**Hand-over note after the visit to the university robotics group**

The group studies how machines cross obstacles. They want a walking robot with closed-chain linkage legs and a body that can change its shape to suit the ground. It will be their test machine for gait and climbing work, so students will run it, stop it and take it apart often.

What they need:

- Climb a 120 mm platform by itself, with no tether and no outside help.
- Carry 1 kg of instruments on top.
- Mass 10 kg without the instruments.
- At most 1,000 mm long in any pose, and at most 500 mm wide, to suit their test track.
- Walk at 0.1 m/s or better on flat floor, and turn on the spot.
- Hold any pose with the power off.
- Run from its own battery, 22.2 V nominal, for at least 20 minutes of walking. Battery changes need no tools.
- Motors rated at 200 W in all.
- A stop button on the robot that cuts the motors but leaves the controller running.
- Dry indoor use at about 25 °C, on hard floors and sharp-edged platforms. The belly may touch an edge.

Volume is two robots a year. Cost matters moderately: this is a mid-priced research machine, neither a cheap kit nor a showpiece.

The maker is a small prototype machine shop. It cannot hob gear wheels or grind threads, so plan around that.

**Design reasoning**

## What the platform and the weight ask for

My mass estimate is about 11.6 kg, over the 10 kg asked for. I size for that plus 1 kg of instruments: 12.6 × 9.81 = 124 N. On rough ground two feet may carry everything, so one foot takes 62 N. That is the load case for legs, cranks and body joints.

## Getting 120 mm from a leg that lifts 39 mm

The leg is a Watt-I six-bar on a 29 mm crank. From 180° to 270° of crank angle its foot moves 67 mm and stays level within about 1.5 mm. It lifts 39 mm on the way back.

The body supplies the rest. The legs sit in four units, and each unit pitches ±45° on the trunk. At 45° nose up, a raised leading foot at (120, −104) mm from the crank axis comes (120 − 104) × sin 45° = 11 mm above that axis. Its sole is 5 mm above it. The axis is at least 140 mm above the floor, so the sole reaches 145 mm.

| Choice | Taken | Alternative | Why it loses |
|---|---|---|---|
| Height | pitching units | larger legs | 120/39 = 3.1 times the size; one unit would be 2 × 160 × 3.1 = 990 mm long |
| Legs per unit | four | two | each foot is level for a quarter turn, so half of every turn would lack a level foot |
| Holding a pose | worm gears | planetary gears alone | they can be driven backwards, so they need current or a brake |
| Pitch motors | along the trunk | end to end across it | two 82 mm motors need 164 mm; the hangers are 156 mm apart |
| Worm wheel | bought, throated | made here | the shop cannot hob it |

Fore and aft legs share a crank pin, and the two cranks of a unit stand 180° apart. The four level quarters then follow one another, so each unit always has a foot down.

## One worm case for eight axes

All eight axes use the same case, worm and 40-tooth wheel: module 1.25, 34 mm centres. The lead angle is atan(1.25/18) = 4°, so the worm should hold without power. The price is an efficiency below one half.

**Crank.** In its level quarter the foot moves up to 49 mm per radian. A push of 62 N needs 62 × 0.049 = 3.0 N·m. The 30 W motor gives 48 mN·m × 3.7 × 0.90 × 40 × 0.48 = 3.1 N·m, which leaves almost no margin, and mass and efficiency are estimates. At 11 kg in all the need falls to 2.6 N·m; otherwise the gearhead needs a higher ratio. At the 4.6 N·m peak the tangential pin force is 4.6/0.029 = 159 N. On the outer leg it loads the nearer 688 bearing with 159 × 71/32 = 353 N, and the wheel adds up to 4.6/0.025/2 = 92 N, against a static rating near 0.6 kN.

**Pitch.** With the unit level, the standing foot is up to 107 mm from the axis: 62 × 0.107 = 6.6 N·m. The 20 W motor gives 43 mN·m × 14 × 0.81 × 40 × 0.44 = 8.6 N·m. At 45° nose up, with the foot on a platform, the lever grows to 178 mm and the need to 11.0 N·m. Only the 12.5 N·m peak covers that. The 12 mm shaft sees 72 MPa in bending at its outer keyway. With torsion and the notch that is about 200 MPa; C45 yields near 340 MPa. The outer 6901 bearing takes 62 × 191/31 = 382 N from the foot and up to 12.5/0.025/2 = 250 N from the wheel, against about 1.5 kN.

The worm has its own two bearings and a sliding D socket, so motors take no thrust. At the pitch peak one 6801 takes 12.5/0.025 = 500 N of it, but bearings so thin are commonly allowed only a quarter of their static rating, here about 1 kN. The pitch worms need bearings made for thrust, which are not in the model yet. On the pitch axes, a drive shaft and bellows coupling run inside a tube that holds the motor in line.

Hanger jaws meet lugs on the bulkhead 5° past the range. At peak torque that is 12.5/0.040 = 310 N on 4 × 4 mm.

## Pivots for turning on the spot

The robot turns by driving its sides against each other, which drags the feet sideways. Hips and crank pins therefore get flanged bushes 9.5 mm long; other pivots get 5.5 mm. Their side load is still to be worked out. All run dry on 8 mm journals. Links lie 1.15 mm apart, enough for a 1 mm flange and 0.15 mm of play.

## Pieces for two robots a year

| Pieces | Material | Process | What it asks of the shape |
|---|---|---|---|
| 64 leg links, 8 cranks | 6061-T6 | laser, then jig-reamed | flat, one thickness |
| Feet | natural rubber | two-part mould | no undercut |
| Crank pins | 42CrMo4 | turned, pressed in | collar as stop |
| Crank and pitch shafts | C45 | turned, keyways milled | stepped seats |
| Shaft rings | C45 | turned | plain tube |
| Pin spacers, standoffs, deck posts, instrument posts, pitch hubs, shaft tubes | 6061-T6 | turned | round; only the tubes' flanges are milled |
| Corner blocks | 6061-T6 | sawn, ends milled | flat bar section |
| Circuit boards | FR4 | etched and placed | flat, screwed down |
| Worms | 16MnCr5 | turned, broached, case-hardened | only journals ground |
| Cases, lids, flanges, brackets | 6061-T6 | milled | few set-ups |
| Side plates, hangers, bulkheads | 6061-T6 | laser | pilots cut afterwards |
| Motor plates, tray, deck, instrument plate | 5052-H32 | laser | one bend, motor plate only |
| Top plates | phenolic laminate | routed | nuts for small threads |
| Pivot sleeves, hip axles, drive shafts | 7075-T6 | turned, hard anodised | allowance for the coating |
| Covers, shrouds, head | PA12 | powder printing | 1.2–2 mm walls |
| Rails | 6063-T6 slotted section | sawn | ends tapped M5 |

Motors, wheels, bearings, bushes, coupling and packs are bought.

## Power, stop circuit and moving cables

Motors total 4 × 30 + 4 × 20 = 200 W. Two three-cell 4 Ah packs in series give 22.2 V. The stop button drops the relay that feeds the motor rail; the 5 V supply stays on.

One 7 mm harness runs to each unit above the legs, with its slack between the rails. The pitch motors stay on the trunk, so their leads do not flex.

## Instruments above the boards

The boards leave no room on the deck for instruments. A plate of 120 × 158 mm therefore stands over them on four 65 mm posts, with 25 holes for M4 on a 25 mm grid. Its underside is about 6 mm above the highest wire, an angle sensor's lead, which leaves room for nuts 3.2 mm high but not for long screws. Beside the power board the gaps are only 5 mm wide, too narrow for an 8 mm post, so the posts stand on ears at the deck's edges.

Plate and instruments weigh 1.07 × 9.81 = 10.5 N. Even with the robot on its side, each ear takes 10.5/4 × 66.5 = 175 N·mm. On 12 × 1.5 mm that is 39 MPa, against a yield strength near 190 MPa.

## Building it and opening it again

Each case gets its lower worm bearing, then wheel and shaft, then lids. The worm then screws in past the wheel. Side plates, hip axles, top plate and brackets follow, then cranks and legs from the inside outward. Pitch modules are built on their bulkheads and bolted to the rails. Tray, shrouds, deck and head come next, then the units. The instrument plate goes on once the boards are plugged in; four screws free it again.

For a battery change, straps and releasable ties open by hand. Both packs slide out at the rear.

## Check against the brief

| Target | Verdict |
|---|---|
| 120 mm platform | sole reaches 145 mm; the climb is to be tested |
| 1 kg of instruments | not shown: the loads include it, and a plate with M4 holes holds it above the boards, but the crank motors lack a sure margin |
| 10 kg | missed: about 11.6 kg estimated, with 0.11 kg for the instrument plate and its posts. Before any metal is cut, legs, cases and frames must lose 1.6 kg and be calculated again, or the group must accept the extra mass. Whether the crank motors carry the robot as it is, plate included, is open, with almost no margin |
| 1,000 mm long | met: 520 + 2 × 184 = 888 mm in the worst pose |
| 500 mm wide | met: 437 mm over the screw heads |
| 0.1 m/s | 4 × 67 mm × 35/60 = 156 mm/s calculated; to be tested |
| Turning on the spot | to be tested |
| Pose held without power | not shown: at 0.48 efficiency the friction angle is about 4.3°, barely over the 4° lead angle; to be tested under vibration, and a brake added if a worm creeps |
| 20 minutes | with a fifth of the charge kept back and 0.5 A for the electronics, 3.2 Ah/(4 × 2.4 A + 0.5 A) = 19 min with the crank motors at their limit, but 28 min at rated torque, about 1.6 A each; to be tested |
| 22.2 V, 200 W | met |
| Stop button, tool-free batteries | met |
| Belly on a sharp edge | to be tested |
| Taken apart often | not shown: tapping screws wear their holes in the PA12 pitch covers and shrouds, which need threaded inserts |
| Cost | not costed; parts and shop hours have to be priced before release |

Weak spots, all still open:

- With the front units up, the underside, 72 mm below the axes, can come down on the platform's edge. The shroud has a 2 mm floor and ribs, and the pitch covers a keel, to ride on it. Their strength under 124 N on an edge must be calculated; if it falls short, they need a metal skid.
- The driver boards stand both motors at their current limits for only about half a minute, by estimate. A robot stuck on a platform could overheat them, so each board has a thermistor between its two motor bridges. At 90 °C, well under the 130 °C or so at which the laminate softens, or if a reading is lost, the controller drops the relay. That stops all the motors until a new start command, since legs that restart by themselves could catch a hand. That it trips in time is to be tested with the motors held. The worms should then hold the pose, but a long climb may end there; the climb test must show that 120 mm is reached without a trip. The boards' heat over 20 minutes of walking is not calculated either; if they trip in either case, the bridges need heat sinks.
- The boards are open to dust and fill much of the deck; they need a cover, not drawn so far.

The model does not have the lighter legs, cases and frames, the pitch worms' thrust bearings, the threaded inserts or the boards' cover yet.

design.py (build123d, millimetres) builds the pieces and their assembly, and ends with product, the parts list, where each made piece names the folder of its shop programs. Its other words: bodies: what moves as one, the first standing still; joins: how the copies of a body hold; joints: a tree, each at 0 in the pose drawn; flexible: thin and springy; loops: pins that close a linkage; couples: gears, screws, belts and cables; cables: drawn only; order: each copy with the way it comes from, and how far; show: about six seconds of the product at work; yearly: how many are made in a year; spec: the ratings, loads, sizes and flows of such a product; drives: what moves each axis; tools: tool points with their payload; balances: it walks, flies, swims or balances; tolerances: datums, sizes and fits that matter, by piece. Part 1 of 3:

FILE: design.py
"""Sixteen-legged closed-chain walker: four units of four Watt-I legs, each pitched on the trunk by a worm drive."""
import math
from collections import defaultdict

from build123d import *


# ---- Stance. The nose is at -X.
WHEELBASE, TRACK = 520, 300
SLOPE = 13  # trunk, nose up
PITCH_RANGE = 45  # each way from the trunk's line
# unit: end (-1 front), side (-1 left), pitch from the trunk, angle of its left crank from +X
UNITS = {"front left": (-1, -1, -11.5, -82), "front right": (-1, 1, -11.5, -70), "rear left": (1, -1, 0, 147), "rear right": (1, 1, 0, -35)}

# ---- Leg. Pins: A crank, B knee, C coupler to tie, D hip, E rocker to shank, F tie to shank; G is the foot.
HIP = (76, 69)  # from the crank shaft
CRANK_R = 29
DB, BE, ROCKER_BEND = 63, 51, 15
BA, BC, AC = 85, 78, 31
CF = 62
EF, FG, EG = 57, 58, 94
LINK_T, LEG_STEP = 4, 14  # sheet, and the step from the inner leg of a pair to the outer, which is the one further from the trunk
PIVOT_D, PIVOT_SEAT, PIVOT_THREAD, PIVOT_HEAD = 8, 10, 4, (12, 2.2)  # journal, seat of its bush, its screw, head of its sleeve
BUSH_FLANGE, BUSH_L = (15, 1), {"Pivot bush": 5.5, "Pin bush": 9.5}  # ISO 3547; the long ones, at hip and crank pin, bear the side load of a turn
PIVOT_PLAY, RUNNING = 0.15, 0.05  # at each end of a bush; off an aluminium journal, whose hard anodising takes half of it
LAYER = LINK_T + BUSH_FLANGE[1] + PIVOT_PLAY
PIN_COLLAR, PIN_GRIP, PIN_CLEAR = (13, 1), 0.035, 0.03  # the crank pin is pressed in up to its collar
END_PLAY = 0.1  # on each side of a wheel, and of a shaft in all
TIP_R, FOOT_R, FOOT_FACE, FOOT_WRAP = 4, 6, 1.5, 160
FOOT_SHOULDER, FOOT_THREAD, FOOT_SQUEEZE = 4, 3, 0.2  # its screw seats on the shank, not on the rubber
CRANK_Z, CRANK_T, CRANK_HUB_R, CRANK_END_R = 27, 8, 14, 8
CROSS_PIN_D, CROSS_PIN_L = 3, 24
INDEX_R, INDEX_ANGLE, INDEX_MAGNET = 19, 45, (4, 2)
LEG_Z = CRANK_Z + CRANK_T + PIN_COLLAR[1] + LAYER - LINK_T

# ---- Worm drive, the same on all eight axes. Z is the output axis, the worm lies along Y
MODULE, TEETH, WORM_D, PRESSURE, BACKLASH = 1.25, 40, 18, 20, 0.2
LEAD = math.pi * MODULE
WHEEL_D = MODULE * TEETH
CENTRES = (WHEEL_D + WORM_D) / 2
WHEEL_FACE, WHEEL_THROAT_R, WHEEL_RIM_D, WHEEL_WEB = 8, 12, 43, 2.5
WHEEL_HUB_D, WHEEL_HUB_L = 20, 17  # the length of its seat
WHEEL_HOLES, WHEEL_HOLE_D = 6, 10
SHAFT_D, COLLAR_D, RING_T, CRANK_COLLAR_T = 12, 15, 4, 2
KEY_W, KEY_L, KEY_DEPTH, HUB_KEY_R = 4, 14, 2.5, 7.8  # DIN 6885
BEARINGS = {"688": (8, 16, 5, 10.6), "6901": (12, 24, 6, 15.8), "6801": (12, 21, 5, 14.9)}  # bore, outside, width, inner ring
OUTPUT_BEARING = {"crank": "688", "pitch": "6901"}
CASE_HALF, CASE_R, CASE_BORE, CASE_BLEND = 18, 29.5, 55, 5.5
CASE_SCREW_R, CASE_BOSS_R, CASE_THREAD_L = 33, 5, 9
BARREL_HALF, BARREL_END, BARREL_STEP = 12.5, -24, 28
PAD_Y, PAD_T, PAD_HALF, PAD_SCREWS, PAD_HOLE_L, PAD_GAP = 38, 8, 20, (16, 14), 10, 22
CASE_WINDOW = ((11, 32), 7)
PORT_X, PORT_Y, PORT_D = 48, 29.5, 7  # spot face of the port for grease
WORM_FOOT, WORM_PILOT = -21, 1.5  # the top bearing stands proud as a pilot
ANVIL_D = 17  # through the barrel's floor: an anvil backs the lower bearing's inner ring while the worm goes in
BARREL_PLUG, PLUG_GRIP = (20, 0.8, 2.4), 0.4  # then shuts that hole: its flange, how thick, how far it reaches in
WORM_TOP, PILOT_DEPTH = PAD_Y + WORM_PILOT, WORM_PILOT + 0.15  # the rest is the worm's end play
WORM_HALF, WORM_NECK_D, WORM_SHOULDER, WORM_FLINGER = 6.5, 12, (14.5, 1.5), (17, 1)  # the flinger keeps grease from the motor
WORM_BORE, WORM_SOCKET_L, SOCKET_PLAY = 9, 12, 0.1  # the driving shaft slides in a D socket, and takes neither thrust nor run-out
LID_T, LID_WEB, LID_EAR_R, LID_SPIGOT, LID_LIP, LID_WALL = 2, 1.5, 4.5, 2.5, 1.5, 2.5
LID_PILOT = (18, 1.4)  # on the crank lids, for the side plates
DRIVE_HALF = CASE_HALF + LID_T
SEAT_Z = DRIVE_HALF - LID_LIP
FLANGE_T, FLANGE_BORE, FLANGE_CORNER, FLANGE_SINK = 7, 18, 3, (6, 3.4)  # counterbores to DIN 74 K: wider ones would break into the bearing's pilot
MOTOR_D, MOTOR_PILOT, MOTOR_PCD, MOTOR_SHAFT, MOTOR_FLAT = 36, (22, 2), 28, (8, 20), 3  # face of a 36 mm planetary gearmotor
GEARHEAD_L, CAN_L, ENCODER_L = {"crank": 26, "pitch": 31}, 48, 14
CRANK_SHAFT_STEP_D, CLIP_GROOVE = 10.4, (9, 1.15)
CHAMFER = 0.4
SLIDE = 0.02  # clearance of sliding seats, off the shaft
JOURNAL, WORM_JOURNAL = 0.004, 0.01  # interference of the inner rings, of which the hollow worm gives half; the outer rings slide in their seats (H7)

# ---- Unit frame. X toward the trunk's middle, Y up, Z across.
SIDE_T, OUTER_T, SIDE_HALF, SIDE_WAIST, SIDE_CHIN_R = 3, 1.5, 65, 8, 44
SIDE_WINDOWS = [  # corners of the windows in the inner plate
    [(-59, 55), (-59, 9), (-13, 9), (-8, 22), (-29, 43), (-29, 55)], [(14, 7), (59, 7), (59, 49)],
    [(-51, -8), (-12, -8), (-7, -14), (-7, -27), (-18, -35)], [(51, -8), (18, -35), (7, -27), (7, -14), (12, -8)],
    [(-12, 44), (12, 44), (12, 71), (-12, 71)], [(-51, 61), (-29, 61), (-29, 72), (-51, 72)], [(29, 41), (51, 58), (51, 72), (29, 72)]]
TOP_Y, TOP_T, TOP_L, TOP_W = 77, 3, 190, 116
TOP_OPENING = (2 * PAD_HALF + 1, 62, 3.5)  # the motor lifts out with its flange, and the index lead comes up
BLOCK_X, BLOCK_W, BLOCK_H, BLOCK_SCREW_Y, BLOCK_TOP_Z = 59, 8, 18, 64, 13
BRACKET_T, BRACKET_L, BRACKET_FOOT, BRACKET_R, BRACKET_SCREW = 10, 36, 5, 6, 13
AXLE_D, AXLE_COLLAR, AXLE_HOLE, AXLE_EAR = 10, (12, 2), 10, (8, 12)  # the hip axles dowel the side plates, which shut in their collars
STANDOFF_D, STANDOFF_X, STANDOFF_Y = 8, 20, (50, 69)
HANGER_Z, HANGER_T, HANGER_NECK, HANGER_JAW = 67, 5, 17, (45, 10)  # reach and width of its lower jaw
COVER_R, COVER_TOP_R, COVER_H, COVER_WALL = 39, 35, 66, 1.2
COVER_FLANGE, COVER_EAR_R, COVER_EAR_AT, COVER_EARS = (41, 5), 7, 52, (180, 72, -72)
HARNESS_D, CLIP_ARM, CLIP_WALL, CLIP_T, CLIP_Z, INDEX_LEAD = 7, 9, 1.2, 2, 52, (46, 27)  # the harness leaves each unit above its legs, toward the trunk
HARNESS_TURN = 30  # it leaves the motor cover so far toward the robot's end, which keeps its loop round at full pitch
INDEX_BOARD, INDEX_SCREWS, INDEX_PLUG = (14, 63, 14, 1), (41, 50), 59  # from, to, width, thickness; radii

# ---- Pitch module. X toward the trunk's middle, Y up, Z across.
DRIVE_Z = 38
HUB_D, HUB_FLANGE, HUB_SPIGOT, HUB_PCD, HUB_WINDOW = 22, (42, 6), (22, 16, 3.5), 32, 7
HUB_FACE = TRACK / 2 - HANGER_Z - HANGER_T - DRIVE_Z
HUB_KEY_Z, ANGLE_MAGNET, MAGNET_SINK = 30, (6, 2.5), 0.5  # the magnet stands clear of the steel
BULKHEAD_T, BULKHEAD_FOOT = 4, -56
LUG_HALF, OVERRUN = 6, 5  # the jaws of a hanger land flat on a lug of the bulkhead, 5 degrees past the range
TUBE_D, TUBE_BORE, TUBE_MOUTH, TUBE_FLANGE_T, TUBE_SPIGOT = 22, 20, 12, 4, 2  # it holds a pitch motor in line with its worm
TUBE_EAR_AT, TUBE_EAR_R, TUBE_NOTCH = 22.5, 4, (22, 10.9)  # the notches let a driver through to the motor's screws
PLATE_X, PLATE_T, PLATE_R, PLATE_FLANGE, PLATE_BEND_R = 147, 2, 38, 22, 2.5
VENT_D, VENT_R, VENT_ANGLES = 11, 28, (-30, -60, -120, -150)  # let the motor's heat out of its cover
POD_R, POD_L, POD_SCREW_R, POD_LEAD, POD_KEEL = 37, 87, 31.5, 8, (2, 7)  # a rib inside its underside
SHROUD_WALL, SHROUD_SCREWS = 1.2, (6, -48, -63)  # across; heights at the bulkhead and the motor plate
SHROUD_FLOOR, SHROUD_RIBS = 2, 4  # the belly rides on a step's edge; the ribs pass that load to the shaft tubes
COUPLING, DRIVE_SHAFT_GAP = (19, 25, 8), 2
ANGLE_BOARD, ANGLE_GAP, ANGLE_PLUG = (78, 16), 3, (-14, 0)

# ---- Trunk. Z up from the pitch axes.
RAIL, RAIL_Y, RAIL_Z = 20, 64, 15  # 20 x 20 section, slot 6
RAIL_L = WHEELBASE - 2 * (PAD_Y + BULKHEAD_T)
POST_X, POST_H = (-126, 0, 126), 30
DECK_L, DECK_W, DECK_T, TRAY_T = 276, 148, 1.5, 1
EDGE_BREAK = 0.25  # on both faces of deck, tray and instrument plate, round the outline and the windows
TRAY_Z = RAIL_Z + RAIL / 2
DECK_Z = TRAY_Z + TRAY_T + POST_H
PACK, PACK_X, STRAP = (125, 44, 26), 64, (20, 1)
BUMPER, BUMPER_AT = (10, 3), (132, 11)  # end stops of the packs
DECK_NOTCH, PACK_RISE = (17, 48), 15  # the packs leave at the rear, and rise here to pass over the gear cases
DECK_WINDOWS = ((-103, (44, 34)), (85, (54, 32)))
PACK_VOLTS, MOTOR_AMPS = 22.2, {"crank": 2.4, "pitch": 1.6}  # both packs in series; the drivers' limits
BOARD_Z, BOARD_T, BOARD_EDGE = DECK_Z + 8, 1.6, 4
BOARDS = {"Driver board": (62, 46), "Power board": (104, 62), "Controller board": (76, 56)}
DRIVER_AT, POWER_AT, CONTROLLER_AT = (88, 44), (0, 37), (0, -32)
SOCKETS = {  # middle of each socket on its board
    "Driver board": {"rail": (25, 0), "harness": (0, -18), "pitch": (-26, -6), "angle": (-10, 18.5), "link": (8, 18.5)},
    "Power board": {"pack": (-22, 24), "switch": (-46, -16), "stop": (-46, -4), "link": (-46, 10),
                    "front left": (-33, -25), "front right": (-11, -25), "rear right": (11, -25), "rear left": (33, -25)},
    "Controller board": {"front left": (-33, -8), "front right": (-33, 8), "rear left": (33, -8), "rear right": (33, 8),
                         "ahead": (-20, 23), "down": (-5, 23), "link": (14, 23)},
}
HEAD_X, HEAD, HEAD_WALL = -103, (46, 44, 62), 2
HEAD_CORNER, HEAD_ROOM_X = 12, -6
HEAD_FEET, HEAD_SKID = (28.5, 16), (11, 5)  # four posts take a blow on the stop button
HEAD_Z = DECK_Z + DECK_T + POST_H
INSTRUMENT_X, INSTRUMENT_FEET, INSTRUMENT_EAR_R = 46, (54, 73), 6  # the instrument plate's posts stand on ears of the deck, beside the boards
INSTRUMENT_H, INSTRUMENT_GRID = 65, (25, 5)  # lifts it over the wires; its M4 fixing holes: pitch, and number each way
INSTRUMENT_Z = DECK_Z + DECK_T + INSTRUMENT_H
STOP_AT, SWITCH_X = (7.5, 30), 2.5
STOP_FLAT, STOP_KEY_D = 7.4, 25  # the flat that keeps the button from turning; the way in for a tube key on its nut
RANGER, RANGER_EARS, RANGER_SEATS = (21, 19, 12), 29, ((-10, 44, 0), (-12, 19, 20))  # seat x, height, tilt down
TIE_X, PACK_PLUG, BALANCE_PLUG = 62, (24, 15.6, 8), (8, 12, 4)  # the rear pack's plugs are tied to the left rail, the front pack's to the right
HARNESS_TIE_Z = 9  # a harness is tied to its rail at this height
HARNESS_BOW = {"front": (201, 20, 106), "rear": (204, 13, 106)}  # the crest of its slack, above the trunk: all four have one length
DECK_CLIP_TURN = 25  # points the harness's slack inward, away from the legs

CLEAR = {3: 3.4, 4: 4.5, 5: 5.5}
PITCH = {3: 0.5, 4: 0.7, 5: 0.8}
WASHER_T, PIVOT_WASHER_T = 1.6, 1  # the first bridges the rail's slot
XT60_POLE = 3.6  # from the plug's middle
CLINCH_D = 4.2  # for M3 press-in nuts and standoffs
PILOT = 2.3  # for 2.9 mm tapping screws
UP, DOWN = (Align.CENTER, Align.CENTER, Align.MIN), (Align.CENTER, Align.CENTER, Align.MAX)


# ---- Plane geometry
def polar(r, angle, about=(0, 0)):
    return (about[0] + r * math.cos(math.radians(angle)), about[1] + r * math.sin(math.radians(angle)))


def heading(p, q):
    return math.degrees(math.atan2(q[1] - p[1], q[0] - p[0]))


def meet(p, a, q, b):
    """The point a from p and b from q, to the right of the line from p to q."""
    d = math.dist(p, q)
    return polar(a, heading(p, q) - math.degrees(math.acos((a * a + d * d - b * b) / (2 * a * d))), p)


def ring_of(r, count, first=0):
    return [polar(r, first + 360 * k / count) for k in range(count)]


def corners(x, y):
    return [(-x, -y), (x, -y), (x, y), (-x, y)]


def leg_pins(crank):
    """The pins of the leg on the +X side at a crank angle."""
    a = polar(CRANK_R, crank)
    b = meet(a, BA, HIP, DB)
    c = meet(a, AC, b, BC)
    e = polar(BE, heading(HIP, b) + ROCKER_BEND, b)
    f = meet(c, CF, e, EF)
    return {"A": a, "B": b, "C": c, "D": HIP, "E": e, "F": f, "G": meet(f, FG, e, EG)}


# Each link's pins in its own plane, anticlockwise, with the radius of the eye and of the hollow flank that follows.
LINKS = {
    "Rocker": {"D": ((0, 0), 7.5, 400), "B": ((DB, 0), 8, 400), "E": (polar(BE, ROCKER_BEND, (DB, 0)), 7.5, 250)},
    "Coupler": {"A": ((0, 0), 8, 60), "C": (meet((0, 0), AC, (BA, 0), BC), 7, 300), "B": ((BA, 0), 7.5, 250)},
    "Tie": {"C": ((0, 0), 8, 190), "F": ((CF, 0), 7, 190)},
    "Shank": {"F": ((0, 0), 8, 110), "G": (meet((0, 0), FG, (EF, 0), EG), TIP_R, 165), "E": ((EF, 0), 8, 140)},
}
BUSHED = {"Rocker": "DB", "Coupler": "A", "Tie": "C", "Shank": "EF"}  # the other pins are tapped


def link_outline(name):
    """Round eyes joined by hollow flanks."""
    eyes = list(LINKS[name].values())
    flanks = [meet(p, r + hollow, q, s + hollow) for (p, r, hollow), (q, s, _) in zip(eyes, eyes[1:] + eyes[:1])]
    with BuildSketch(mode=Mode.PRIVATE) as outline:
        with BuildLine():
            for k, (p, r, hollow) in enumerate(eyes):
                q, s, _ = eyes[(k + 1) % len(eyes)]
                start, end = heading(p, flanks[k - 1]), heading(p, flanks[k])
                CenterArc(p, r, start, (end - start) % 360)
                RadiusArc(polar(r, end, p), polar(s, heading(q, flanks[k]), q), hollow)
        make_face()
    return outline.sketch


def inside_corners(face):
    """The vertices at which an outline turns inward."""
    within = lambda v: sum(face.is_inside((*polar(0.2, a, (v.X, v.Y)), 0)) for a in range(5, 360, 10))
    return [v for v in face.outer_wire().vertices() if within(v) > 19]


def round_edges(part, d, centre=None):
    """The circular edges of one diameter."""
    found = [e for e in part.edges().filter_by(GeomType.CIRCLE) if abs(2 * e.radius - d) < 1e-3]
    return ShapeList(e for e in found if centre is None or (e.arc_center - Vector(centre)).length < 1e-3)


def stepped(steps, bore=0.0, edge=CHAMFER):
    """Half section of a turned piece from (from z, to z, diameter) steps, its ends and its bore chamfered."""
    (z0, _, first), (_, z1, last) = steps[0], steps[-1]
    points = [(z, d / 2) for a, b, d in steps for z in (a, b)]
    points[:1] = [(z0, first / 2 - edge), (z0 + edge, first / 2)]
    points[-1:] = [(z1 - edge, last / 2), (z1, last / 2 - edge)]
    r = bore / 2
    points += [(z1, r + edge), (z1 - edge, r), (z0 + edge, r), (z0, r + edge)] if bore else [(z1, 0), (z0, 0)]
    return [(r, z) for z, r in points]


def turned(points):
    """Revolves a half section (r, z) about Z."""
    with BuildPart(mode=Mode.PRIVATE) as part:
        with BuildSketch(Plane.XZ):
            with BuildLine():
                Polyline(points, close=True)
            make_face()
        revolve(axis=Axis.Z)
    return part.part


def blind_hole(at, along, d, depth):
    """A drilled hole with its point."""
    point = d / 2 / math.tan(math.radians(59))
    return Plane(at, z_dir=along).location * turned([(0, 0), (d / 2, 0), (d / 2, depth), (0, depth + point)])


# ---- Legs
def link_holes(name):
    """(place, diameter, bushed) of each hole of a link."""
    thread = lambda pin: FOOT_THREAD if pin == "G" else PIVOT_THREAD
    return [(p, PIVOT_SEAT, True) if pin in BUSHED[name] else (p, thread(pin), False) for pin, (p, _, _) in LINKS[name].items()]


def make_link(name):
    with BuildPart() as link:
        extrude(link_outline(name), LINK_T, dir=(0, 0, 1))
        for at, d, bushed in link_holes(name):
            with Locations(at):
                Hole(d / 2)
            if bushed:
                chamfer([e for z in (0, LINK_T) for e in round_edges(link, d, (*at, z))], 0.3)
    return link.part


def make_rocker():
    return make_link("Rocker")


def make_coupler():
    return make_link("Coupler")


def make_tie():
    return make_link("Tie")


def make_shank():
    return make_link("Shank")


def make_foot():
    """A rubber shoe: its face lies on the shank, its rim wraps the tip, which points along +X."""
    with BuildPart() as foot:
        with BuildSketch(Plane.XZ.rotated((0, 0, -FOOT_WRAP / 2))):
            Polygon((TIP_R, 0), (TIP_R, -LINK_T), (FOOT_R, -LINK_T), (FOOT_R, 0), align=None)
        revolve(axis=Axis.Z, revolution_arc=FOOT_WRAP)
        Cylinder(FOOT_R, FOOT_FACE, align=UP)
        Hole(FOOT_SHOULDER / 2)
    return foot.part


def crank_outline():
    with BuildSketch(mode=Mode.PRIVATE) as outline:
        lean = math.degrees(math.acos((CRANK_HUB_R - CRANK_END_R) / CRANK_R))
        with BuildLine():
            CenterArc((0, 0), CRANK_HUB_R, lean, 360 - 2 * lean)
            CenterArc((CRANK_R, 0), CRANK_END_R, -lean, 2 * lean)
            for a in (lean, -lean):
                Line(polar(CRANK_HUB_R, a), polar(CRANK_END_R, a, (CRANK_R, 0)))
        make_face()
    return outline.sketch


def make_crank():
    bore = BEARINGS["688"][0]
    with BuildPart() as crank:
        extrude(crank_outline(), CRANK_T, dir=(0, 0, 1))
        Hole(bore / 2)
        chamfer(round_edges(crank, bore, (0, 0, 0)), CHAMFER)
        with Locations((CRANK_R, 0)):
            Hole(PIVOT_D / 2)
        chamfer(round_edges(crank, PIVOT_D, (CRANK_R, 0, CRANK_T)), CHAMFER)
        add(blind_hole((INDEX_R, 0, 0), (0, 0, 1), INDEX_MAGNET[0] + 0.1, INDEX_MAGNET[1]), mode=Mode.SUBTRACT)
        with Locations(Plane.XZ.shift_origin((0, 0, CRANK_T / 2))):
            Cylinder(CROSS_PIN_D / 2, 4 * CRANK_HUB_R, mode=Mode.SUBTRACT)
    return crank.part


SUNK_HEAD_D = 2.24 * PIVOT_THREAD  # ISO 10642
SLEEVE_L = BUSH_L["Pivot bush"] + 2 * PIVOT_PLAY
PIN_BUSH_ROOM = BUSH_L["Pin bush"] + 2 * PIVOT_PLAY
PIN_L = LEG_STEP + PIN_BUSH_ROOM


def pivot_sleeve_section():
    (head, high), bore = PIVOT_HEAD, PIVOT_THREAD + 0.1
    top = SLEEVE_L + high
    outside = stepped([(0, SLEEVE_L, PIVOT_D - RUNNING), (SLEEVE_L, top, head)], edge=0.3)[:-2]
    return outside + [(SUNK_HEAD_D / 2, top), (bore / 2, top - (SUNK_HEAD_D - bore) / 2), (bore / 2, 0)]


def make_pivot_sleeve():
    """A screw clamps it on one link at z = 0; the bush of the next runs on it, under its head."""
    with BuildPart() as sleeve:
        add(turned(pivot_sleeve_section()))
    return sleeve.part


def crank_pin_section():
    collar, thick = PIN_COLLAR
    return stepped([(-CRANK_T, 0, PIVOT_D + PIN_GRIP), (0, thick, collar), (thick, thick + PIN_L, PIVOT_D - PIN_CLEAR)])


def make_crank_pin():
    """Its collar bears on z = 0; both couplers run on it."""
    with BuildPart() as pin:
        add(turned(crank_pin_section()))
        with Locations((0, 0, PIN_COLLAR[1] + PIN_L)):
            CounterBoreHole((PIVOT_THREAD - PITCH[PIVOT_THREAD]) / 2, PIVOT_THREAD / 2, AXLE_HOLE)
    return pin.part


SLEEVES = {  # length, outside, bore
    "Pin spacer": (LEG_STEP - PIN_BUSH_ROOM, PIVOT_HEAD[0], PIVOT_D + 0.1),
    "Shaft ring": (RING_T, COLLAR_D, SHAFT_D + 0.1),
}


def make_sleeve(name):
    length, d, bore = SLEEVES[name]
    with BuildPart() as sleeve:
        add(turned(stepped([(0, length, d)], bore, 0.3)))
    return sleeve.part


def make_pin_spacer():
    return make_sleeve("Pin spacer")


def make_shaft_ring():
    return make_sleeve("Shaft ring")


# ---- Worm drive
CASE_SCREWS = ring_of(CASE_SCREW_R, 4)
MOTOR_SCREWS = ring_of(MOTOR_PCD / 2, 4)
WORM_BEARING = BEARINGS["6801"]


def case_outline():
    """The case across its output axis: a ring with four bosses, the worm's barrel and the motor pad."""
    barrel, pad = CENTRES + BARREL_HALF, CENTRES + PAD_HALF
    with BuildSketch(mode=Mode.PRIVATE) as outline:
        Circle(CASE_R)
        with Locations(CASE_SCREWS):
            Circle(CASE_BOSS_R)
        Polygon((0, BARREL_END), (barrel, BARREL_END), (barrel, PAD_Y - PAD_T), (pad, PAD_Y - PAD_T), (pad, PAD_Y), (0, PAD_Y), align=None)
        fillet(inside_corners(outline.face()), CASE_BLEND)
    return outline.sketch


def case_land():
    """What keeps the full width beside the barrel."""
    with BuildSketch(mode=Mode.PRIVATE) as land:
        Circle(CASE_R + 0.5)
        with Locations(CASE_SCREWS[0]):
            Circle(CASE_BOSS_R)
        Polygon((-50, -50), (10, -50), (10, BARREL_STEP), (70, BARREL_STEP), (70, 50), (-50, 50), align=None)
        fillet(inside_corners(land.face()), CASE_BLEND)
    return land.sketch


def case_gap():
    """What is cut from the pad between its screws."""
    with BuildSketch(mode=Mode.PRIVATE) as gap, Locations((CENTRES, (PAD_Y + BARREL_STEP) / 2)):
        RectangleRounded(PAD_GAP, PAD_Y - BARREL_STEP + 14, 5)
    return gap.sketch


def make_gear_case():
    with BuildPart() as case:
        extrude(case_outline(), CASE_HALF, both=True)
        for z in (BARREL_HALF, -CASE_HALF):
            with BuildSketch(Plane.XY.offset(z)):
                Rectangle(120, 90)
                add(case_land(), mode=Mode.SUBTRACT)
                add(case_gap())
            extrude(amount=CASE_HALF - BARREL_HALF, mode=Mode.SUBTRACT)
        r, mouth = CASE_BORE / 2, CASE_HALF - CHAMFER
        add(turned([(0, -CASE_HALF), (r + CHAMFER, -CASE_HALF), (r, -mouth), (r, mouth), (r + CHAMFER, CASE_HALF), (0, CASE_HALF)]), mode=Mode.SUBTRACT)
        with Locations([Plane((x, y, way * CASE_HALF), z_dir=(0, 0, way)) for x, y in CASE_SCREWS for way in (-1, 1)]):
            CounterBoreHole((4 - PITCH[4]) / 2, 2, CASE_THREAD_L)
        with Locations(CASE_WINDOW[0]):
            Hole(CASE_WINDOW[1] / 2)
        seat = WORM_BEARING[1] / 2
        with Locations(Plane((CENTRES, 0, 0), z_dir=(0, 1, 0))):
            add(turned([(0, BARREL_END), (ANVIL_D / 2, BARREL_END), (ANVIL_D / 2, WORM_FOOT), (seat, WORM_FOOT),
                        (seat, PAD_Y - CHAMFER), (seat + CHAMFER, PAD_Y), (0, PAD_Y)]), mode=Mode.SUBTRACT)
        with Locations(Plane((CENTRES + PAD_HALF, PORT_Y, 0), z_dir=(1, 0, 0))):
            CounterBoreHole(2, PORT_D / 2, CENTRES + PAD_HALF - PORT_X, PAD_HALF)
        for x, z in corners(*PAD_SCREWS):
            add(blind_hole((CENTRES + x, PAD_Y, z), (0, -1, 0), 3, PAD_HOLE_L), mode=Mode.SUBTRACT)
    return case.part


def lid_outline():
    with BuildSketch(mode=Mode.PRIVATE) as outline:
        Circle(CASE_R)
        with Locations(CASE_SCREWS):
            Circle(LID_EAR_R)
        fillet(inside_corners(outline.face()), CASE_BLEND)
    return outline.sketch


def make_lid(kind):
    """The outer face is z = 0; spigot and bearing seat point to +Z."""
    _, outside, width, _ = BEARINGS[OUTPUT_BEARING[kind]]
    top, spigot = LID_LIP + width, CASE_BORE - SLIDE
    with BuildPart() as lid:
        extrude(lid_outline(), LID_T)
        Cylinder(spigot / 2, LID_T + LID_SPIGOT, align=UP)
        with Locations((0, 0, LID_WEB)):
            Cylinder(CASE_BORE / 2 - 2, top, align=UP, mode=Mode.SUBTRACT)
        Cylinder(outside / 2 + LID_WALL, top, align=UP)
        if kind == "crank":
            pilot = LID_PILOT[0] - SLIDE
            Cylinder(pilot / 2, LID_PILOT[1], align=DOWN)
            chamfer(round_edges(lid, pilot, (0, 0, -LID_PILOT[1])), 0.3)
        with Locations((0, 0, top)):
            CounterBoreHole(outside / 2 - 1.5, outside / 2, width + END_PLAY / 2)
        with Locations(CASE_SCREWS):
            Hole(CLEAR[4] / 2)
        chamfer(round_edges(lid, outside, (0, 0, top)) + round_edges(lid, spigot, (0, 0, LID_T + LID_SPIGOT)), CHAMFER)
    return lid.part


def make_crank_lid():
    return make_lid("crank")


def make_pitch_lid():
    return make_lid("pitch")


def make_motor_flange():
    with BuildPart() as flange:
        with BuildSketch():
            RectangleRounded(2 * PAD_HALF, 2 * CASE_HALF, FLANGE_CORNER)
        extrude(amount=FLANGE_T)
        Hole(FLANGE_BORE / 2)
        Cylinder(WORM_BEARING[1] / 2 + SLIDE, PILOT_DEPTH, align=UP, mode=Mode.SUBTRACT)
        with Locations((0, 0, FLANGE_T)):
            Cylinder(MOTOR_PILOT[0] / 2 + SLIDE, MOTOR_PILOT[1] + 0.3, align=DOWN, mode=Mode.SUBTRACT)
        chamfer(round_edges(flange, MOTOR_PILOT[0] + 2 * SLIDE, (0, 0, FLANGE_T)), 0.3)
        with Locations(corners(*PAD_SCREWS)):
            Hole(CLEAR[3] / 2)
        with Locations(Plane((0, 0, 0), z_dir=(0, 0, -1))), Locations(MOTOR_SCREWS):
            CounterBoreHole(CLEAR[3] / 2, FLANGE_SINK[0] / 2, FLANGE_SINK[1])
    return flange.part


WORM_OUTSIDE, WORM_ROOT = WORM_D + 2 * MODULE, WORM_D - 2.5 * MODULE
WORM_GROOVE = LEAD / 2 - 2.5 * MODULE * math.tan(math.radians(PRESSURE))  # at the root


SOCKET_D, SOCKET_FLAT = MOTOR_SHAFT[0] + SOCKET_PLAY, MOTOR_FLAT + SOCKET_PLAY / 2


def worm_section(stock=0.0):
    """Journal, shoulder, neck, thread, neck, flinger, shoulder, journal. The lower journal is a j5 push fit, since its bearing goes into the case first."""
    bore, _, width, _ = WORM_BEARING
    (shoulder, thick), foot, top, ramp = WORM_SHOULDER, WORM_FOOT + width, WORM_TOP - width, (WORM_OUTSIDE - WORM_NECK_D) / 2
    lower = stepped([(WORM_FOOT, foot, bore + 2 * stock), (foot, foot + thick, shoulder), (foot + thick, -WORM_HALF - ramp, WORM_NECK_D)])[:6]
    flinger, lip = WORM_FLINGER[0], top - thick + WORM_FLINGER[1]
    upper = stepped([(WORM_HALF + ramp, top - thick, WORM_NECK_D), (top - thick, lip, flinger), (lip, top, shoulder), (top, WORM_TOP, bore + WORM_JOURNAL + 2 * stock)])[2:10]
    thread = [(WORM_NECK_D / 2, -WORM_HALF - ramp), (WORM_OUTSIDE / 2, -WORM_HALF), (WORM_OUTSIDE / 2, WORM_HALF), (WORM_NECK_D / 2, WORM_HALF + ramp)]
    mouth, floor = SOCKET_D / 2 + CHAMFER, WORM_TOP - WORM_SOCKET_L
    inside = [(mouth, WORM_TOP), (SOCKET_FLAT, WORM_TOP - mouth + SOCKET_FLAT), (SOCKET_FLAT, floor), (WORM_BORE / 2, floor), (WORM_BORE / 2, WORM_FOOT)]
    return lower + thread + upper + inside


def flatted(d, flat):
    """A round with one flat, toward +X."""
    with BuildSketch(mode=Mode.PRIVATE) as shape:
        Circle(d / 2)
        with Locations((flat, 0)):
            Rectangle(d, d, align=(Align.MIN, Align.CENTER), mode=Mode.SUBTRACT)
    return shape.sketch


def make_worm():
    """Single start, right hand; a groove is centred on +X at z = 0. Its flanks are hardened and polished, not ground"""
    root, over = WORM_ROOT / 2, WORM_OUTSIDE / 2 + 0.3
    flare = WORM_GROOVE / 2 + (over - root) * math.tan(math.radians(PRESSURE))
    with BuildPart(mode=Mode.PRIVATE) as groove:
        with BuildSketch(Plane.XZ):
            Polygon((root, -WORM_GROOVE / 2), (over, -flare), (over, flare), (root, WORM_GROOVE / 2), align=None)
        with BuildLine():
            Helix(LEAD, LEAD, WORM_D / 2)
        sweep(is_frenet=True)
    with BuildPart() as worm:
        add(turned(worm_section()), rotation=(0, 0, 90))
        for turn in range(-3, 3):
            with Locations((0, 0, turn * LEAD)):
                add(groove.part, mode=Mode.SUBTRACT)
        with BuildSketch(Plane.XY.offset(WORM_TOP)):
            add(flatted(SOCKET_D, SOCKET_FLAT))
        extrude(amount=-WORM_SOCKET_L, mode=Mode.SUBTRACT)
    return worm.part


def wheel_flank(r, z, way):
    """The angle of a tooth's flank at a radius and a height: all that the worm's groove leaves as it rolls past."""
    def room(turn):
        x, y = polar(r, turn)
        groove = (LEAD / 2 - BACKLASH) / 2 + (math.hypot(CENTRES - x, z) - WORM_D / 2) * math.tan(math.radians(PRESSURE))
        return way * turn + math.degrees((groove + way * (LEAD * math.atan2(z, CENTRES - x) / math.tau - y)) / (WHEEL_D / 2))
    return way * min(room(turn / 2) for turn in range(-50, 51))


def wheel_teeth(z):
    """The teeth across the axis at a height, one centred on +X. Root and tip follow the worm."""
    root = CENTRES - math.sqrt((WORM_OUTSIDE / 2 + MODULE / 4) ** 2 - z ** 2)
    tip = WHEEL_D / 2 + MODULE + WHEEL_THROAT_R - math.sqrt(WHEEL_THROAT_R ** 2 - z ** 2)
    rise, fall = ([(r, wheel_flank(r, z, way)) for r in (root, (root + tip) / 2, tip)] for way in (-1, 1))
    with BuildSketch(Plane.XY.offset(z), mode=Mode.PRIVATE) as teeth:
        with BuildLine():
            for k in range(TEETH):
                up, down = ([polar(r, angle + 360 * k / TEETH) for r, angle in flank] for flank in (rise, fall))
                ThreePointArc(up)
                Line(up[2], down[2])
                ThreePointArc(down[::-1])
                Line(down[0], polar(root, rise[0][1] + 360 * (k + 1) / TEETH))
        make_face()
    return teeth.sketch


def keyway():
    """DIN 6885 keyway of a 12 mm bore, toward +X."""
    with BuildSketch(mode=Mode.PRIVATE) as slot:
        Rectangle(HUB_KEY_R, KEY_W, align=(Align.MIN, Align.CENTER))
    return slot.sketch


def make_wheel():
    """Throated, so that it meets the worm along a line."""
    half = WHEEL_FACE / 2
    with BuildPart() as wheel:
        loft([wheel_teeth(z).face() for z in (-half, 0, half)])
        with Locations(Plane.XY.offset(WHEEL_WEB / 2), Plane.YX.offset(WHEEL_WEB / 2)):
            Cylinder(WHEEL_RIM_D / 2, half, align=UP, mode=Mode.SUBTRACT)
        Cylinder(WHEEL_HUB_D / 2, WHEEL_HUB_L - 2 * END_PLAY)
        Hole(SHAFT_D / 2)
        chamfer(round_edges(wheel, SHAFT_D), CHAMFER)
        extrude(keyway(), WHEEL_HUB_L, both=True, mode=Mode.SUBTRACT)
        with PolarLocations((WHEEL_RIM_D + WHEEL_HUB_D) / 4, WHEEL_HOLES, 180 / WHEEL_HOLES):
            Hole(WHEEL_HOLE_D / 2)
    return wheel.part


def key_seat(z):
    with BuildSketch(Plane((SHAFT_D / 2 - KEY_DEPTH, 0, z), x_dir=(0, 0, 1), z_dir=(1, 0, 0)), mode=Mode.PRIVATE) as seat:
        SlotOverall(KEY_L, KEY_W)
    return seat.sketch


def crank_shaft_section():
    journal, _, width, _ = BEARINGS["688"]
    end, shoulder, hub, clip = CRANK_Z + CRANK_T, SEAT_Z - width, WHEEL_HUB_L / 2, WHEEL_HUB_L / 2 + CLIP_GROOVE[1]
    return stepped([(-end, -SEAT_Z, journal - SLIDE), (-SEAT_Z, -shoulder, journal + JOURNAL), (-shoulder, 1.5 - shoulder, CRANK_SHAFT_STEP_D),
                    (1.5 - shoulder, -clip, SHAFT_D - SLIDE), (-clip, -hub, CLIP_GROOVE[0]), (-hub, hub, SHAFT_D - SLIDE), (hub, hub + CRANK_COLLAR_T, COLLAR_D),
                    (hub + CRANK_COLLAR_T, shoulder, CRANK_SHAFT_STEP_D), (shoulder, SEAT_Z, journal + JOURNAL), (SEAT_Z, end, journal - SLIDE)])


def make_crank_shaft():
    with BuildPart() as shaft:
        add(turned(crank_shaft_section()))
        extrude(key_seat(0), KEY_W, mode=Mode.SUBTRACT)
        for way in (-1, 1):
            with Locations(Plane.XZ.shift_origin((0, 0, way * (CRANK_Z + CRANK_T / 2)))):
                Cylinder(CROSS_PIN_D / 2, SHAFT_D, mode=Mode.SUBTRACT)
    return shaft.part


PITCH_SHAFT_END, END_SCREW_HOLE = HUB_FACE - 0.5, 14


def pitch_shaft_section():
    """The inner bearing's seat is a j5 push fit, since the wheel must pass it."""
    hub, shoulder = WHEEL_HUB_L / 2, WHEEL_HUB_L / 2 + RING_T
    return stepped([(-SEAT_Z, -shoulder, SHAFT_D), (-shoulder, hub, SHAFT_D - SLIDE), (hub, shoulder, COLLAR_D),
                    (shoulder, SEAT_Z, SHAFT_D + JOURNAL), (SEAT_Z, PITCH_SHAFT_END, SHAFT_D - SLIDE)])


def make_pitch_shaft():
    with BuildPart() as shaft:
        add(turned(pitch_shaft_section()))
        for z in (0, HUB_KEY_Z):
            extrude(key_seat(z), KEY_W, mode=Mode.SUBTRACT)
        add(blind_hole((0, 0, PITCH_SHAFT_END), (0, 0, -1), 5, END_SCREW_HOLE), mode=Mode.SUBTRACT)
        with Locations((0, 0, -SEAT_Z)):
            Cylinder(ANGLE_MAGNET[0] / 2 + 0.05, MAGNET_SINK, align=UP, mode=Mode.SUBTRACT)
    return shaft.part


HUB_SCREWS, HUB_WINDOWS = ring_of(HUB_PCD / 2, 4, 45), ring_of(HUB_PCD / 2, 4)


def pitch_hub_section():
    back, (spigot, recess, high) = SEAT_Z + RING_T, HUB_SPIGOT
    points = stepped([(back, HUB_FACE - HUB_FLANGE[1], HUB_D), (HUB_FACE - HUB_FLANGE[1], HUB_FACE, HUB_FLANGE[0]),
                      (HUB_FACE, HUB_FACE + high, spigot - SLIDE)], SHAFT_D)
    points[-4:-2] = [(recess / 2, HUB_FACE + high), (recess / 2, HUB_FACE), (SHAFT_D / 2, HUB_FACE)]
    return points


def make_pitch_hub():
    with BuildPart() as hub:
        add(turned(pitch_hub_section()))
        with Locations((0, 0, SEAT_Z)):
            add(extrude(keyway(), HUB_FACE - SEAT_Z, mode=Mode.PRIVATE), mode=Mode.SUBTRACT)
        with Locations(HUB_SCREWS):
            Hole(2)
        with Locations(HUB_WINDOWS):
            Hole(HUB_WINDOW / 2)
    return hub.part


DRIVE_SHAFT_X = PAD_Y + FLANGE_T - MOTOR_SHAFT[1]
DRIVE_SHAFT_L = PLATE_X - MOTOR_SHAFT[1] - DRIVE_SHAFT_GAP - DRIVE_SHAFT_X
DRIVE_FLAT_L = 15.5
TUBE_X = PAD_Y + BULKHEAD_T
TUBE_L = PLATE_X - TUBE_X
TUBE_SCREWS, TUBE_EARS = corners(*PAD_SCREWS[::-1]), ring_of(TUBE_EAR_AT, 2)


def drive_shaft_section():
    """Both ends are turned under the bar's size: once hard anodised, either slides into the coupling's 8 H7 bore"""
    bar, far = MOTOR_SHAFT[0], DRIVE_SHAFT_L - DRIVE_FLAT_L
    return stepped([(0, DRIVE_FLAT_L, bar - RUNNING), (DRIVE_FLAT_L, far, bar), (far, DRIVE_SHAFT_L, bar - RUNNING)])


def make_drive_shaft():
    """It floats between the worm's socket and the coupling."""
    with BuildPart() as shaft:
        add(turned(drive_shaft_section()))
        with Locations((MOTOR_FLAT, 0, 0), (MOTOR_FLAT, 0, DRIVE_SHAFT_L)):
            Box(MOTOR_FLAT, 10, 2 * DRIVE_FLAT_L, align=(Align.MIN, Align.CENTER, Align.CENTER), mode=Mode.SUBTRACT)
    return shaft.part


def tube_case_flange():
    with BuildSketch(mode=Mode.PRIVATE) as outline:
        RectangleRounded(2 * CASE_HALF, 2 * PAD_HALF, TUBE_EAR_R)
        with PolarLocations(TUBE_NOTCH[0], 4):
            Circle(TUBE_NOTCH[1], mode=Mode.SUBTRACT)
    return outline.sketch


def tube_motor_flange():
    r = MOTOR_D / 2
    lean = math.degrees(math.acos((r - TUBE_EAR_R) / TUBE_EAR_AT))
    with BuildSketch(mode=Mode.PRIVATE) as outline:
        with BuildLine():
            for ear, angle in zip(TUBE_EARS, (0, 180)):
                CenterArc(ear, TUBE_EAR_R, angle - lean, 2 * lean)
                CenterArc((0, 0), r, angle + lean, 180 - 2 * lean)
                for a in (angle - lean, angle + lean):
                    Line(polar(r, a), polar(TUBE_EAR_R, a, ear))
        make_face()
    return outline.sketch


def tube_bore():
    """From the motor's pilot to the mouth at the worm."""
    pilot, floor = MOTOR_PILOT[0] / 2 + SLIDE, TUBE_L - MOTOR_PILOT[1] - 0.3
    return [(pilot + 0.3, TUBE_L), (pilot, TUBE_L - 0.3), (pilot, floor), (TUBE_BORE / 2, floor), (TUBE_BORE / 2, TUBE_FLANGE_T),
            (TUBE_MOUTH / 2, TUBE_FLANGE_T), (TUBE_MOUTH / 2, -TUBE_SPIGOT)]


def make_shaft_tube():
    """It bears on the bulkhead at z = 0, under the gear case's own screws, and takes the pitch torque to the motor plate."""
    spigot = FLANGE_BORE - SLIDE
    with BuildPart() as tube:
        Cylinder(TUBE_D / 2, TUBE_L, align=UP)
        Cylinder(spigot / 2, TUBE_SPIGOT, align=DOWN)
        chamfer(round_edges(tube, spigot, (0, 0, -TUBE_SPIGOT)), CHAMFER)
        extrude(tube_case_flange(), TUBE_FLANGE_T, dir=(0, 0, 1))
        with Locations(TUBE_SCREWS):
            Hole(CLEAR[3] / 2)
        with BuildSketch(Plane.XY.offset(TUBE_L - TUBE_FLANGE_T)):
            add(tube_motor_flange())
            with Locations(MOTOR_SCREWS):
                Circle(CLEAR[3] / 2, mode=Mode.SUBTRACT)
            with Locations(TUBE_EARS):
                Circle(1.5, mode=Mode.SUBTRACT)
        extrude(amount=TUBE_FLANGE_T, dir=(0, 0, 1))
        add(turned([*tube_bore(), (0, -TUBE_SPIGOT), (0, TUBE_L)]), mode=Mode.SUBTRACT)
    return tube.part


# ---- Unit frame
STANDOFFS = [(x, y) for y in STANDOFF_Y for x in (-STANDOFF_X, STANDOFF_X)]
HIPS = [(way * HIP[0], HIP[1]) for way in (-1, 1)]
INDEX_HOLES = [polar(r, INDEX_ANGLE) for r in INDEX_SCREWS]
COVER_SCREWS = [polar(COVER_EAR_AT, a) for a in COVER_EARS]


def make_side_plate(inner):
    chin = heading((0, 0), (SIDE_HALF, SIDE_WAIST)) - math.degrees(math.acos(SIDE_CHIN_R / math.hypot(SIDE_HALF, SIDE_WAIST)))
    x, y = polar(SIDE_CHIN_R, chin)
    ear, root = AXLE_EAR
    flank = [(x, y), (SIDE_HALF, SIDE_WAIST), (SIDE_HALF, HIP[1] - root), (HIP[0] + ear, HIP[1] - ear), (HIP[0] + ear, TOP_Y)]
    with BuildPart() as plate:
        with BuildSketch() as outline:
            with BuildLine():
                Polyline(*flank, *[(-a, b) for a, b in flank[::-1]])
                ThreePointArc((-x, y), (0, -SIDE_CHIN_R), (x, y))
            make_face()
            fillet(outline.vertices().group_by(Axis.Y)[1], 12)
            fillet(outline.vertices().filter_by(lambda v: v.Y > HIP[1] - root - 1), 3)
        extrude(amount=SIDE_T if inner else OUTER_T)
        Hole(LID_PILOT[0] / 2)
        with Locations(HIPS):
            Hole(AXLE_D / 2)
        with Locations(*CASE_SCREWS, (-BLOCK_X, BLOCK_SCREW_Y), (BLOCK_X, BLOCK_SCREW_Y), *(STANDOFFS if inner else [])):
            Hole(CLEAR[4] / 2)
        if inner:
            with Locations(INDEX_HOLES):
                Hole(1.5)
            with BuildSketch() as windows:
                for window in SIDE_WINDOWS:
                    Polygon(window, align=None)
                fillet(windows.vertices(), 4)
            extrude(amount=SIDE_T, mode=Mode.SUBTRACT)
    return plate.part


def make_outer_plate():
    return make_side_plate(False)


def make_inner_plate():
    return make_side_plate(True)


def bracket_z(x):
    """The middle of the brackets at the hip at x."""
    return LEG_Z + LINK_T + (x < 0) * LEG_STEP - BRACKET_T / 2


TOP_BLOCK_SCREWS = corners(BLOCK_X, BLOCK_TOP_Z)
TOP_BRACKETS = [(x, way * bracket_z(x)) for x, _ in HIPS for way in (-1, 1)]
TOP_BRACKET_SCREWS = [(x + along, y) for x, y in TOP_BRACKETS for along in (-BRACKET_SCREW, BRACKET_SCREW)]
TOP_COVER_NUTS = [(CENTRES + x, y) for x, y in COVER_SCREWS]
TOP_CLIP_NUTS = {way: polar(CLIP_ARM, 180 - way * HARNESS_TURN, polar(CLIP_Z, -way * (90 + HARNESS_TURN), (CENTRES, 0))) for way in (-1, 1)}


def make_top_plate():
    with BuildPart() as plate:
        with BuildSketch():
            RectangleRounded(TOP_L, TOP_W, 4)
            with Locations((CENTRES, 0)):
                RectangleRounded(*TOP_OPENING, mode=Mode.SUBTRACT)
        extrude(amount=TOP_T)
        with Locations(*TOP_BLOCK_SCREWS, *TOP_BRACKETS):
            Hole(CLEAR[4] / 2)
        with Locations(TOP_BRACKET_SCREWS):
            Hole(CLEAR[3] / 2)
        with Locations(*TOP_COVER_NUTS, *TOP_CLIP_NUTS.values()):
            Hole(CLINCH_D / 2)
    return plate.part


BLOCK_TOP_HOLE, BLOCK_THREAD_L, BLOCK_WINDOW = 8.5, 11, 12


def make_corner_block():
    """Its top face is y = 0."""
    with BuildPart() as block:
        Box(BLOCK_W, BLOCK_H, 2 * DRIVE_HALF, align=(Align.CENTER, Align.MAX, Align.CENTER))
        with Locations([Plane((0, BLOCK_SCREW_Y - TOP_Y, way * DRIVE_HALF), z_dir=(0, 0, way)) for way in (-1, 1)]):
            CounterBoreHole((4 - PITCH[4]) / 2, 2, BLOCK_THREAD_L)
        for z in (-BLOCK_TOP_Z, BLOCK_TOP_Z):
            add(blind_hole((0, 0, z), (0, -1, 0), 4, BLOCK_TOP_HOLE), mode=Mode.SUBTRACT)
        with Locations(Plane.YZ), Locations((-BLOCK_H / 2, 0)):
            Hole(BLOCK_WINDOW / 2)
    return block.part


def bracket_outline():
    rise = TOP_Y - HIP[1]
    with BuildSketch(mode=Mode.PRIVATE) as outline:
        Circle(BRACKET_R)
        Rectangle(2 * BRACKET_R, rise, align=(Align.CENTER, Align.MIN))
        with Locations((0, rise)):
            Rectangle(BRACKET_L, BRACKET_FOOT, align=(Align.CENTER, Align.MAX))
        fillet(inside_corners(outline.face()), 2.5)
    return outline.sketch


def make_hip_bracket():
    with BuildPart() as bracket:
        extrude(bracket_outline(), BRACKET_T / 2, both=True)
        Hole(PIVOT_D / 2)
        chamfer(round_edges(bracket, PIVOT_D), 0.3)
        with Locations(Plane.XZ):
            Cylinder(2, TOP_Y - HIP[1], align=DOWN, mode=Mode.SUBTRACT)
            with Locations((-BRACKET_SCREW, 0), (BRACKET_SCREW, 0)):
                Hole(1.5)
    return bracket.part


AXLES = {"Hip axle": -HIP[0], "Short hip axle": HIP[0]}


def axle_end(x):
    return bracket_z(x) + BRACKET_T / 2 + PIN_BUSH_ROOM


def axle_section(x):
    """From the middle: waist, collar, seat of the side plate, and the journal for the bracket and the rocker."""
    (collar, thick), shoulder, seat = AXLE_COLLAR, bracket_z(x) - BRACKET_T / 2, AXLE_D - RUNNING
    body = [(PIVOT_D / 2, 0), (PIVOT_D / 2, DRIVE_HALF - 2 * thick), (collar / 2, DRIVE_HALF - thick), (collar / 2, DRIVE_HALF), (seat / 2, DRIVE_HALF)]
    journal = (PIVOT_D - RUNNING) / 2
    return body + [(seat / 2, shoulder - 0.3), (seat / 2 - 0.3, shoulder), (journal, shoulder), (journal, axle_end(x) - CHAMFER), (journal - CHAMFER, axle_end(x))]


def make_axle(x):
    with BuildPart() as axle:
        add(turned([*axle_section(x), (0, axle_end(x)), (0, 0)]))
        add(blind_hole((0, 0, axle_end(x)), (0, 0, -1), PIVOT_THREAD, AXLE_HOLE), mode=Mode.SUBTRACT)
        mirror(about=Plane.XY)
    return axle.part


def make_hip_axle():
    return make_axle(AXLES["Hip axle"])


def make_short_hip_axle():
    return make_axle(AXLES["Short hip axle"])


POSTS = {"Standoff": HANGER_Z - DRIVE_HALF - SIDE_T, "Deck post": POST_H, "Instrument post": INSTRUMENT_H}
POST_THREAD = 11


def make_post(name):
    """Tapped M4 at both ends."""
    with BuildPart() as post:
        add(turned(stepped([(0, POSTS[name], STANDOFF_D)], 4, 0.3)))
        with Locations((0, 0, POST_THREAD)):
            add(make_tube(4 - PITCH[4], STANDOFF_D, POSTS[name] - 2 * POST_THREAD))
    return post.part


def make_standoff():
    return make_post("Standoff")


def make_deck_post():
    return make_post("Deck post")


def make_instrument_post():
    return make_post("Instrument post")


def make_hanger():
    """Its jaws, toward +X, are the pitch stops."""
    eye, wide, stop, (reach, thick) = HUB_FLANGE[0] / 2, STANDOFF_X + 7, PITCH_RANGE + OVERRUN, HANGER_JAW
    jaw = lambda along, over=0: polar(LUG_HALF + over, stop + 90, polar(along, stop))
    jaw_at = lambda x: jaw((x - jaw(0)[0]) / math.cos(math.radians(stop)))
    upper = [jaw_at(HANGER_NECK), jaw_at(wide), (wide, TOP_Y - 2)]
    lower = [(x, -y) for x, y in (jaw(0, thick), jaw(reach, thick), jaw(reach), jaw_at(HANGER_NECK))]
    with BuildPart() as hanger:
        with BuildSketch() as outline:
            Circle(eye + 1)
            Polygon(*lower, *upper, *[(-x, y) for x, y in upper[::-1]], (-HANGER_NECK, 0), align=None)
            fillet(outline.vertices().filter_by(lambda v: abs(v.Y) > 5), 2.5)
            with Locations((0, sum(STANDOFF_Y) / 2 - 7)):
                RectangleRounded(24, 32, 8, mode=Mode.SUBTRACT)
        extrude(amount=HANGER_T)
        Hole(HUB_SPIGOT[0] / 2)
        with Locations(*HUB_SCREWS, *STANDOFFS):
            Hole(CLEAR[4] / 2)
    return hanger.part

def make_motor_cover():
    flange_r, flange_t = COVER_FLANGE
    with BuildPart() as cover:
        Cone(COVER_R, COVER_TOP_R, COVER_H, align=UP)
        fillet(cover.edges().sort_by(Axis.Z)[-1], 5)
        with BuildSketch():
            Circle(flange_r)
            for angle in COVER_EARS:
                with Locations(polar(COVER_EAR_AT / 2, angle)):
                    SlotCenterToCenter(COVER_EAR_AT, 2 * COVER_EAR_R, rotation=angle)
        extrude(amount=flange_t)
        with BuildPart(mode=Mode.SUBTRACT) as room:
            Cone(COVER_R - COVER_WALL, COVER_TOP_R - COVER_WALL + 0.1, COVER_H - COVER_WALL, align=UP)
            fillet(room.edges().sort_by(Axis.Z)[-1], 5 - COVER_WALL)
        with Locations(COVER_SCREWS):
            Hole(CLEAR[3] / 2)
        with BuildSketch(Plane.XZ.rotated((0, 0, -HARNESS_TURN))):  # the harness leaves here, on the trunk's side
            SlotOverall(36, HARNESS_D + 3, rotation=90)
        extrude(amount=2 * COVER_R, mode=Mode.SUBTRACT)
    return cover.part


def make_mirrored_motor_cover():
    with BuildPart() as cover:
        add(make_motor_cover())
        mirror(about=Plane.XZ, mode=Mode.REPLACE)
    return cover.part


# ---- Pitch module: plates lie with X across the trunk and Y up
WORM_AXES = [(way * DRIVE_Z, -CENTRES) for way in (-1, 1)]
BULKHEAD_SCREWS = [(x + a, y + b) for x, y in WORM_AXES for a, b in TUBE_SCREWS]
POD_SCREWS = ring_of(POD_SCREW_R, 3, -90)
RAIL_FOOT = RAIL_Z - RAIL / 2


def make_bulkhead():
    """The gear cases bear on z = 0."""
    half, lug, foot = RAIL_Y + RAIL / 2, TRACK / 2 - HANGER_Z, DRIVE_Z + PAD_HALF
    flank = [(foot, BULKHEAD_FOOT), (foot, -16), (half - 4, -LUG_HALF), (lug, -LUG_HALF), (lug, LUG_HALF), (half, LUG_HALF), (half, TRAY_Z)]
    with BuildPart() as bulkhead:
        with BuildSketch() as outline:
            Polygon(*flank, *[(-x, y) for x, y in flank[::-1]], align=None)
            fillet(outline.vertices().filter_by(lambda v: abs(v.X) < lug), 3)
            fillet(outline.vertices().filter_by(lambda v: abs(v.X) > lug - 0.1), 1)
            with Locations((0, 6)):
                RectangleRounded(96, 24, 8, mode=Mode.SUBTRACT)
            with Locations((0, -27)):
                RectangleRounded(34, 28, 5, mode=Mode.SUBTRACT)
        extrude(amount=BULKHEAD_T, dir=(0, 0, 1))
        with Locations(WORM_AXES):
            Hole(FLANGE_BORE / 2)
            Cylinder(WORM_BEARING[1] / 2 + SLIDE, PILOT_DEPTH, align=UP, mode=Mode.SUBTRACT)
        with Locations(*BULKHEAD_SCREWS, *[(way * SHROUD_SCREWS[0], SHROUD_SCREWS[1]) for way in (-1, 1)]):
            Hole(CLEAR[3] / 2)
        with Locations((-RAIL_Y, RAIL_Z), (RAIL_Y, RAIL_Z)):
            Hole(CLEAR[5] / 2)
    return bulkhead.part


PLATE_BEND_Y = RAIL_FOOT - PLATE_T - PLATE_BEND_R
PLATE_BOLT = POST_X[-1] - (WHEELBASE / 2 - PLATE_X)  # from the plate's face


def motor_plate_web():
    """The flat part below the bend."""
    with BuildSketch(mode=Mode.PRIVATE) as web:
        with Locations((0, -CENTRES)):
            SlotCenterToCenter(2 * DRIVE_Z, 2 * PLATE_R)
            Rectangle(2 * (DRIVE_Z + PLATE_R), PLATE_R, align=(Align.CENTER, Align.MIN))
        with Locations((0, PLATE_BEND_Y)):
            Rectangle(4 * PLATE_R + 10, 20, align=(Align.CENTER, Align.MIN), mode=Mode.SUBTRACT)
        for axis in WORM_AXES:
            with Locations(axis):
                Circle(MOTOR_D / 2 + 0.2, mode=Mode.SUBTRACT)
                with Locations(*TUBE_EARS, *POD_SCREWS):
                    Circle(CLEAR[3] / 2, mode=Mode.SUBTRACT)
                with Locations([polar(VENT_R, angle) for angle in VENT_ANGLES]):
                    Circle(VENT_D / 2, mode=Mode.SUBTRACT)
        with Locations([(way * SHROUD_SCREWS[0], SHROUD_SCREWS[2]) for way in (-1, 1)]):
            Circle(CLEAR[3] / 2, mode=Mode.SUBTRACT)
    return web.sketch


def make_motor_plate():
    """It passes over the motors and bears on the shaft tubes at z = 0; the flange under the rails points to -Z."""
    r, t = PLATE_BEND_R, PLATE_T
    with BuildPart() as plate:
        extrude(motor_plate_web(), t)
        with BuildSketch(Plane.YZ):
            with Locations((PLATE_BEND_Y, -r)):
                Circle(r + t)
                Circle(r, mode=Mode.SUBTRACT)
                Rectangle(r + t, r + t, align=Align.MIN, mode=Mode.INTERSECT)
            with Locations((RAIL_FOOT, -r)):
                Rectangle(t, PLATE_FLANGE - r, align=Align.MAX)
        extrude(amount=DRIVE_Z + PLATE_R, both=True)
        with Locations(Plane.XZ), Locations((-RAIL_Y, -PLATE_BOLT), (RAIL_Y, -PLATE_BOLT)):
            Hole(CLEAR[4] / 2)
    return plate.part


def make_pitch_cover():
    with BuildPart() as cover:
        Cylinder(POD_R, POD_L, align=UP)
        fillet(cover.edges().sort_by(Axis.Z)[-1], 4)
        with BuildPart(mode=Mode.SUBTRACT) as room:
            Cylinder(POD_R - COVER_WALL, POD_L - COVER_WALL, align=UP)
            fillet(room.edges().sort_by(Axis.Z)[-1], 4 - COVER_WALL)
        with Locations((0, COVER_WALL / 2 - POD_R)):
            Box(*POD_KEEL, POD_L - 4, align=(Align.CENTER, Align.MIN, Align.MIN))
        with Locations(POD_SCREWS):
            Cylinder(4.5, 12, align=UP)
            Cylinder(PILOT / 2, 10, align=UP, mode=Mode.SUBTRACT)
        with Locations(Plane((0, 0, POD_L - POD_LEAD), z_dir=(0, 1, 0))):  # motor lead
            Cylinder(3.5, 2 * POD_R, align=UP, mode=Mode.SUBTRACT)
    return cover.part


SHROUD_L = TUBE_L - 0.4


def make_shroud():
    """A tub round both drive shafts, from the bulkhead at z = 0 to the motor plate."""
    across, front, back = SHROUD_SCREWS
    ends = ((0, DRIVE_Z + PAD_HALF + 2, BULKHEAD_FOOT, 6), (SHROUD_L, DRIVE_Z + POD_R, -CENTRES - POD_R, POD_R - 1))
    rib_top = -CENTRES - TUBE_D / 2 - 0.5

    def tub(wall, floor):
        with BuildPart(mode=Mode.PRIVATE) as body:
            for z, half, foot, r in ends:
                with BuildSketch(Plane.XY.offset(z)), Locations((0, foot + floor)):
                    RectangleRounded(2 * (half - wall), 150, r - wall, align=(Align.CENTER, Align.MIN))
            loft(ruled=True)
        return body.part

    with BuildPart(mode=Mode.PRIVATE) as room:
        add(tub(SHROUD_WALL, SHROUD_FLOOR))
        with Locations([(0, rib_top, SHROUD_L * (k + 1) / (SHROUD_RIBS + 1)) for k in range(SHROUD_RIBS)]):
            Box(2 * (DRIVE_Z + PLATE_R), POD_R, SHROUD_WALL, align=(Align.CENTER, Align.MAX, Align.CENTER), mode=Mode.SUBTRACT)
    with BuildPart() as shroud:
        add(tub(0, 0))
        add(room.part, mode=Mode.SUBTRACT)
        split(bisect_by=Plane.XZ.offset(-(RAIL_FOOT - PLATE_T - PLATE_BEND_R)), keep=Keep.TOP)
        for y, z, foot, align in ((front, 0, ends[0][2] + 0.3, UP), (back, SHROUD_L, ends[1][2] + 2.5, DOWN)):
            with Locations((0, (y + 4 + foot) / 2, z)):
                Box(2 * across + 8, y + 4 - foot, 10, align=align)
            with Locations((-across, y, z), (across, y, z)):
                Cylinder(PILOT / 2, 10, align=align, mode=Mode.SUBTRACT)
    return shroud.part
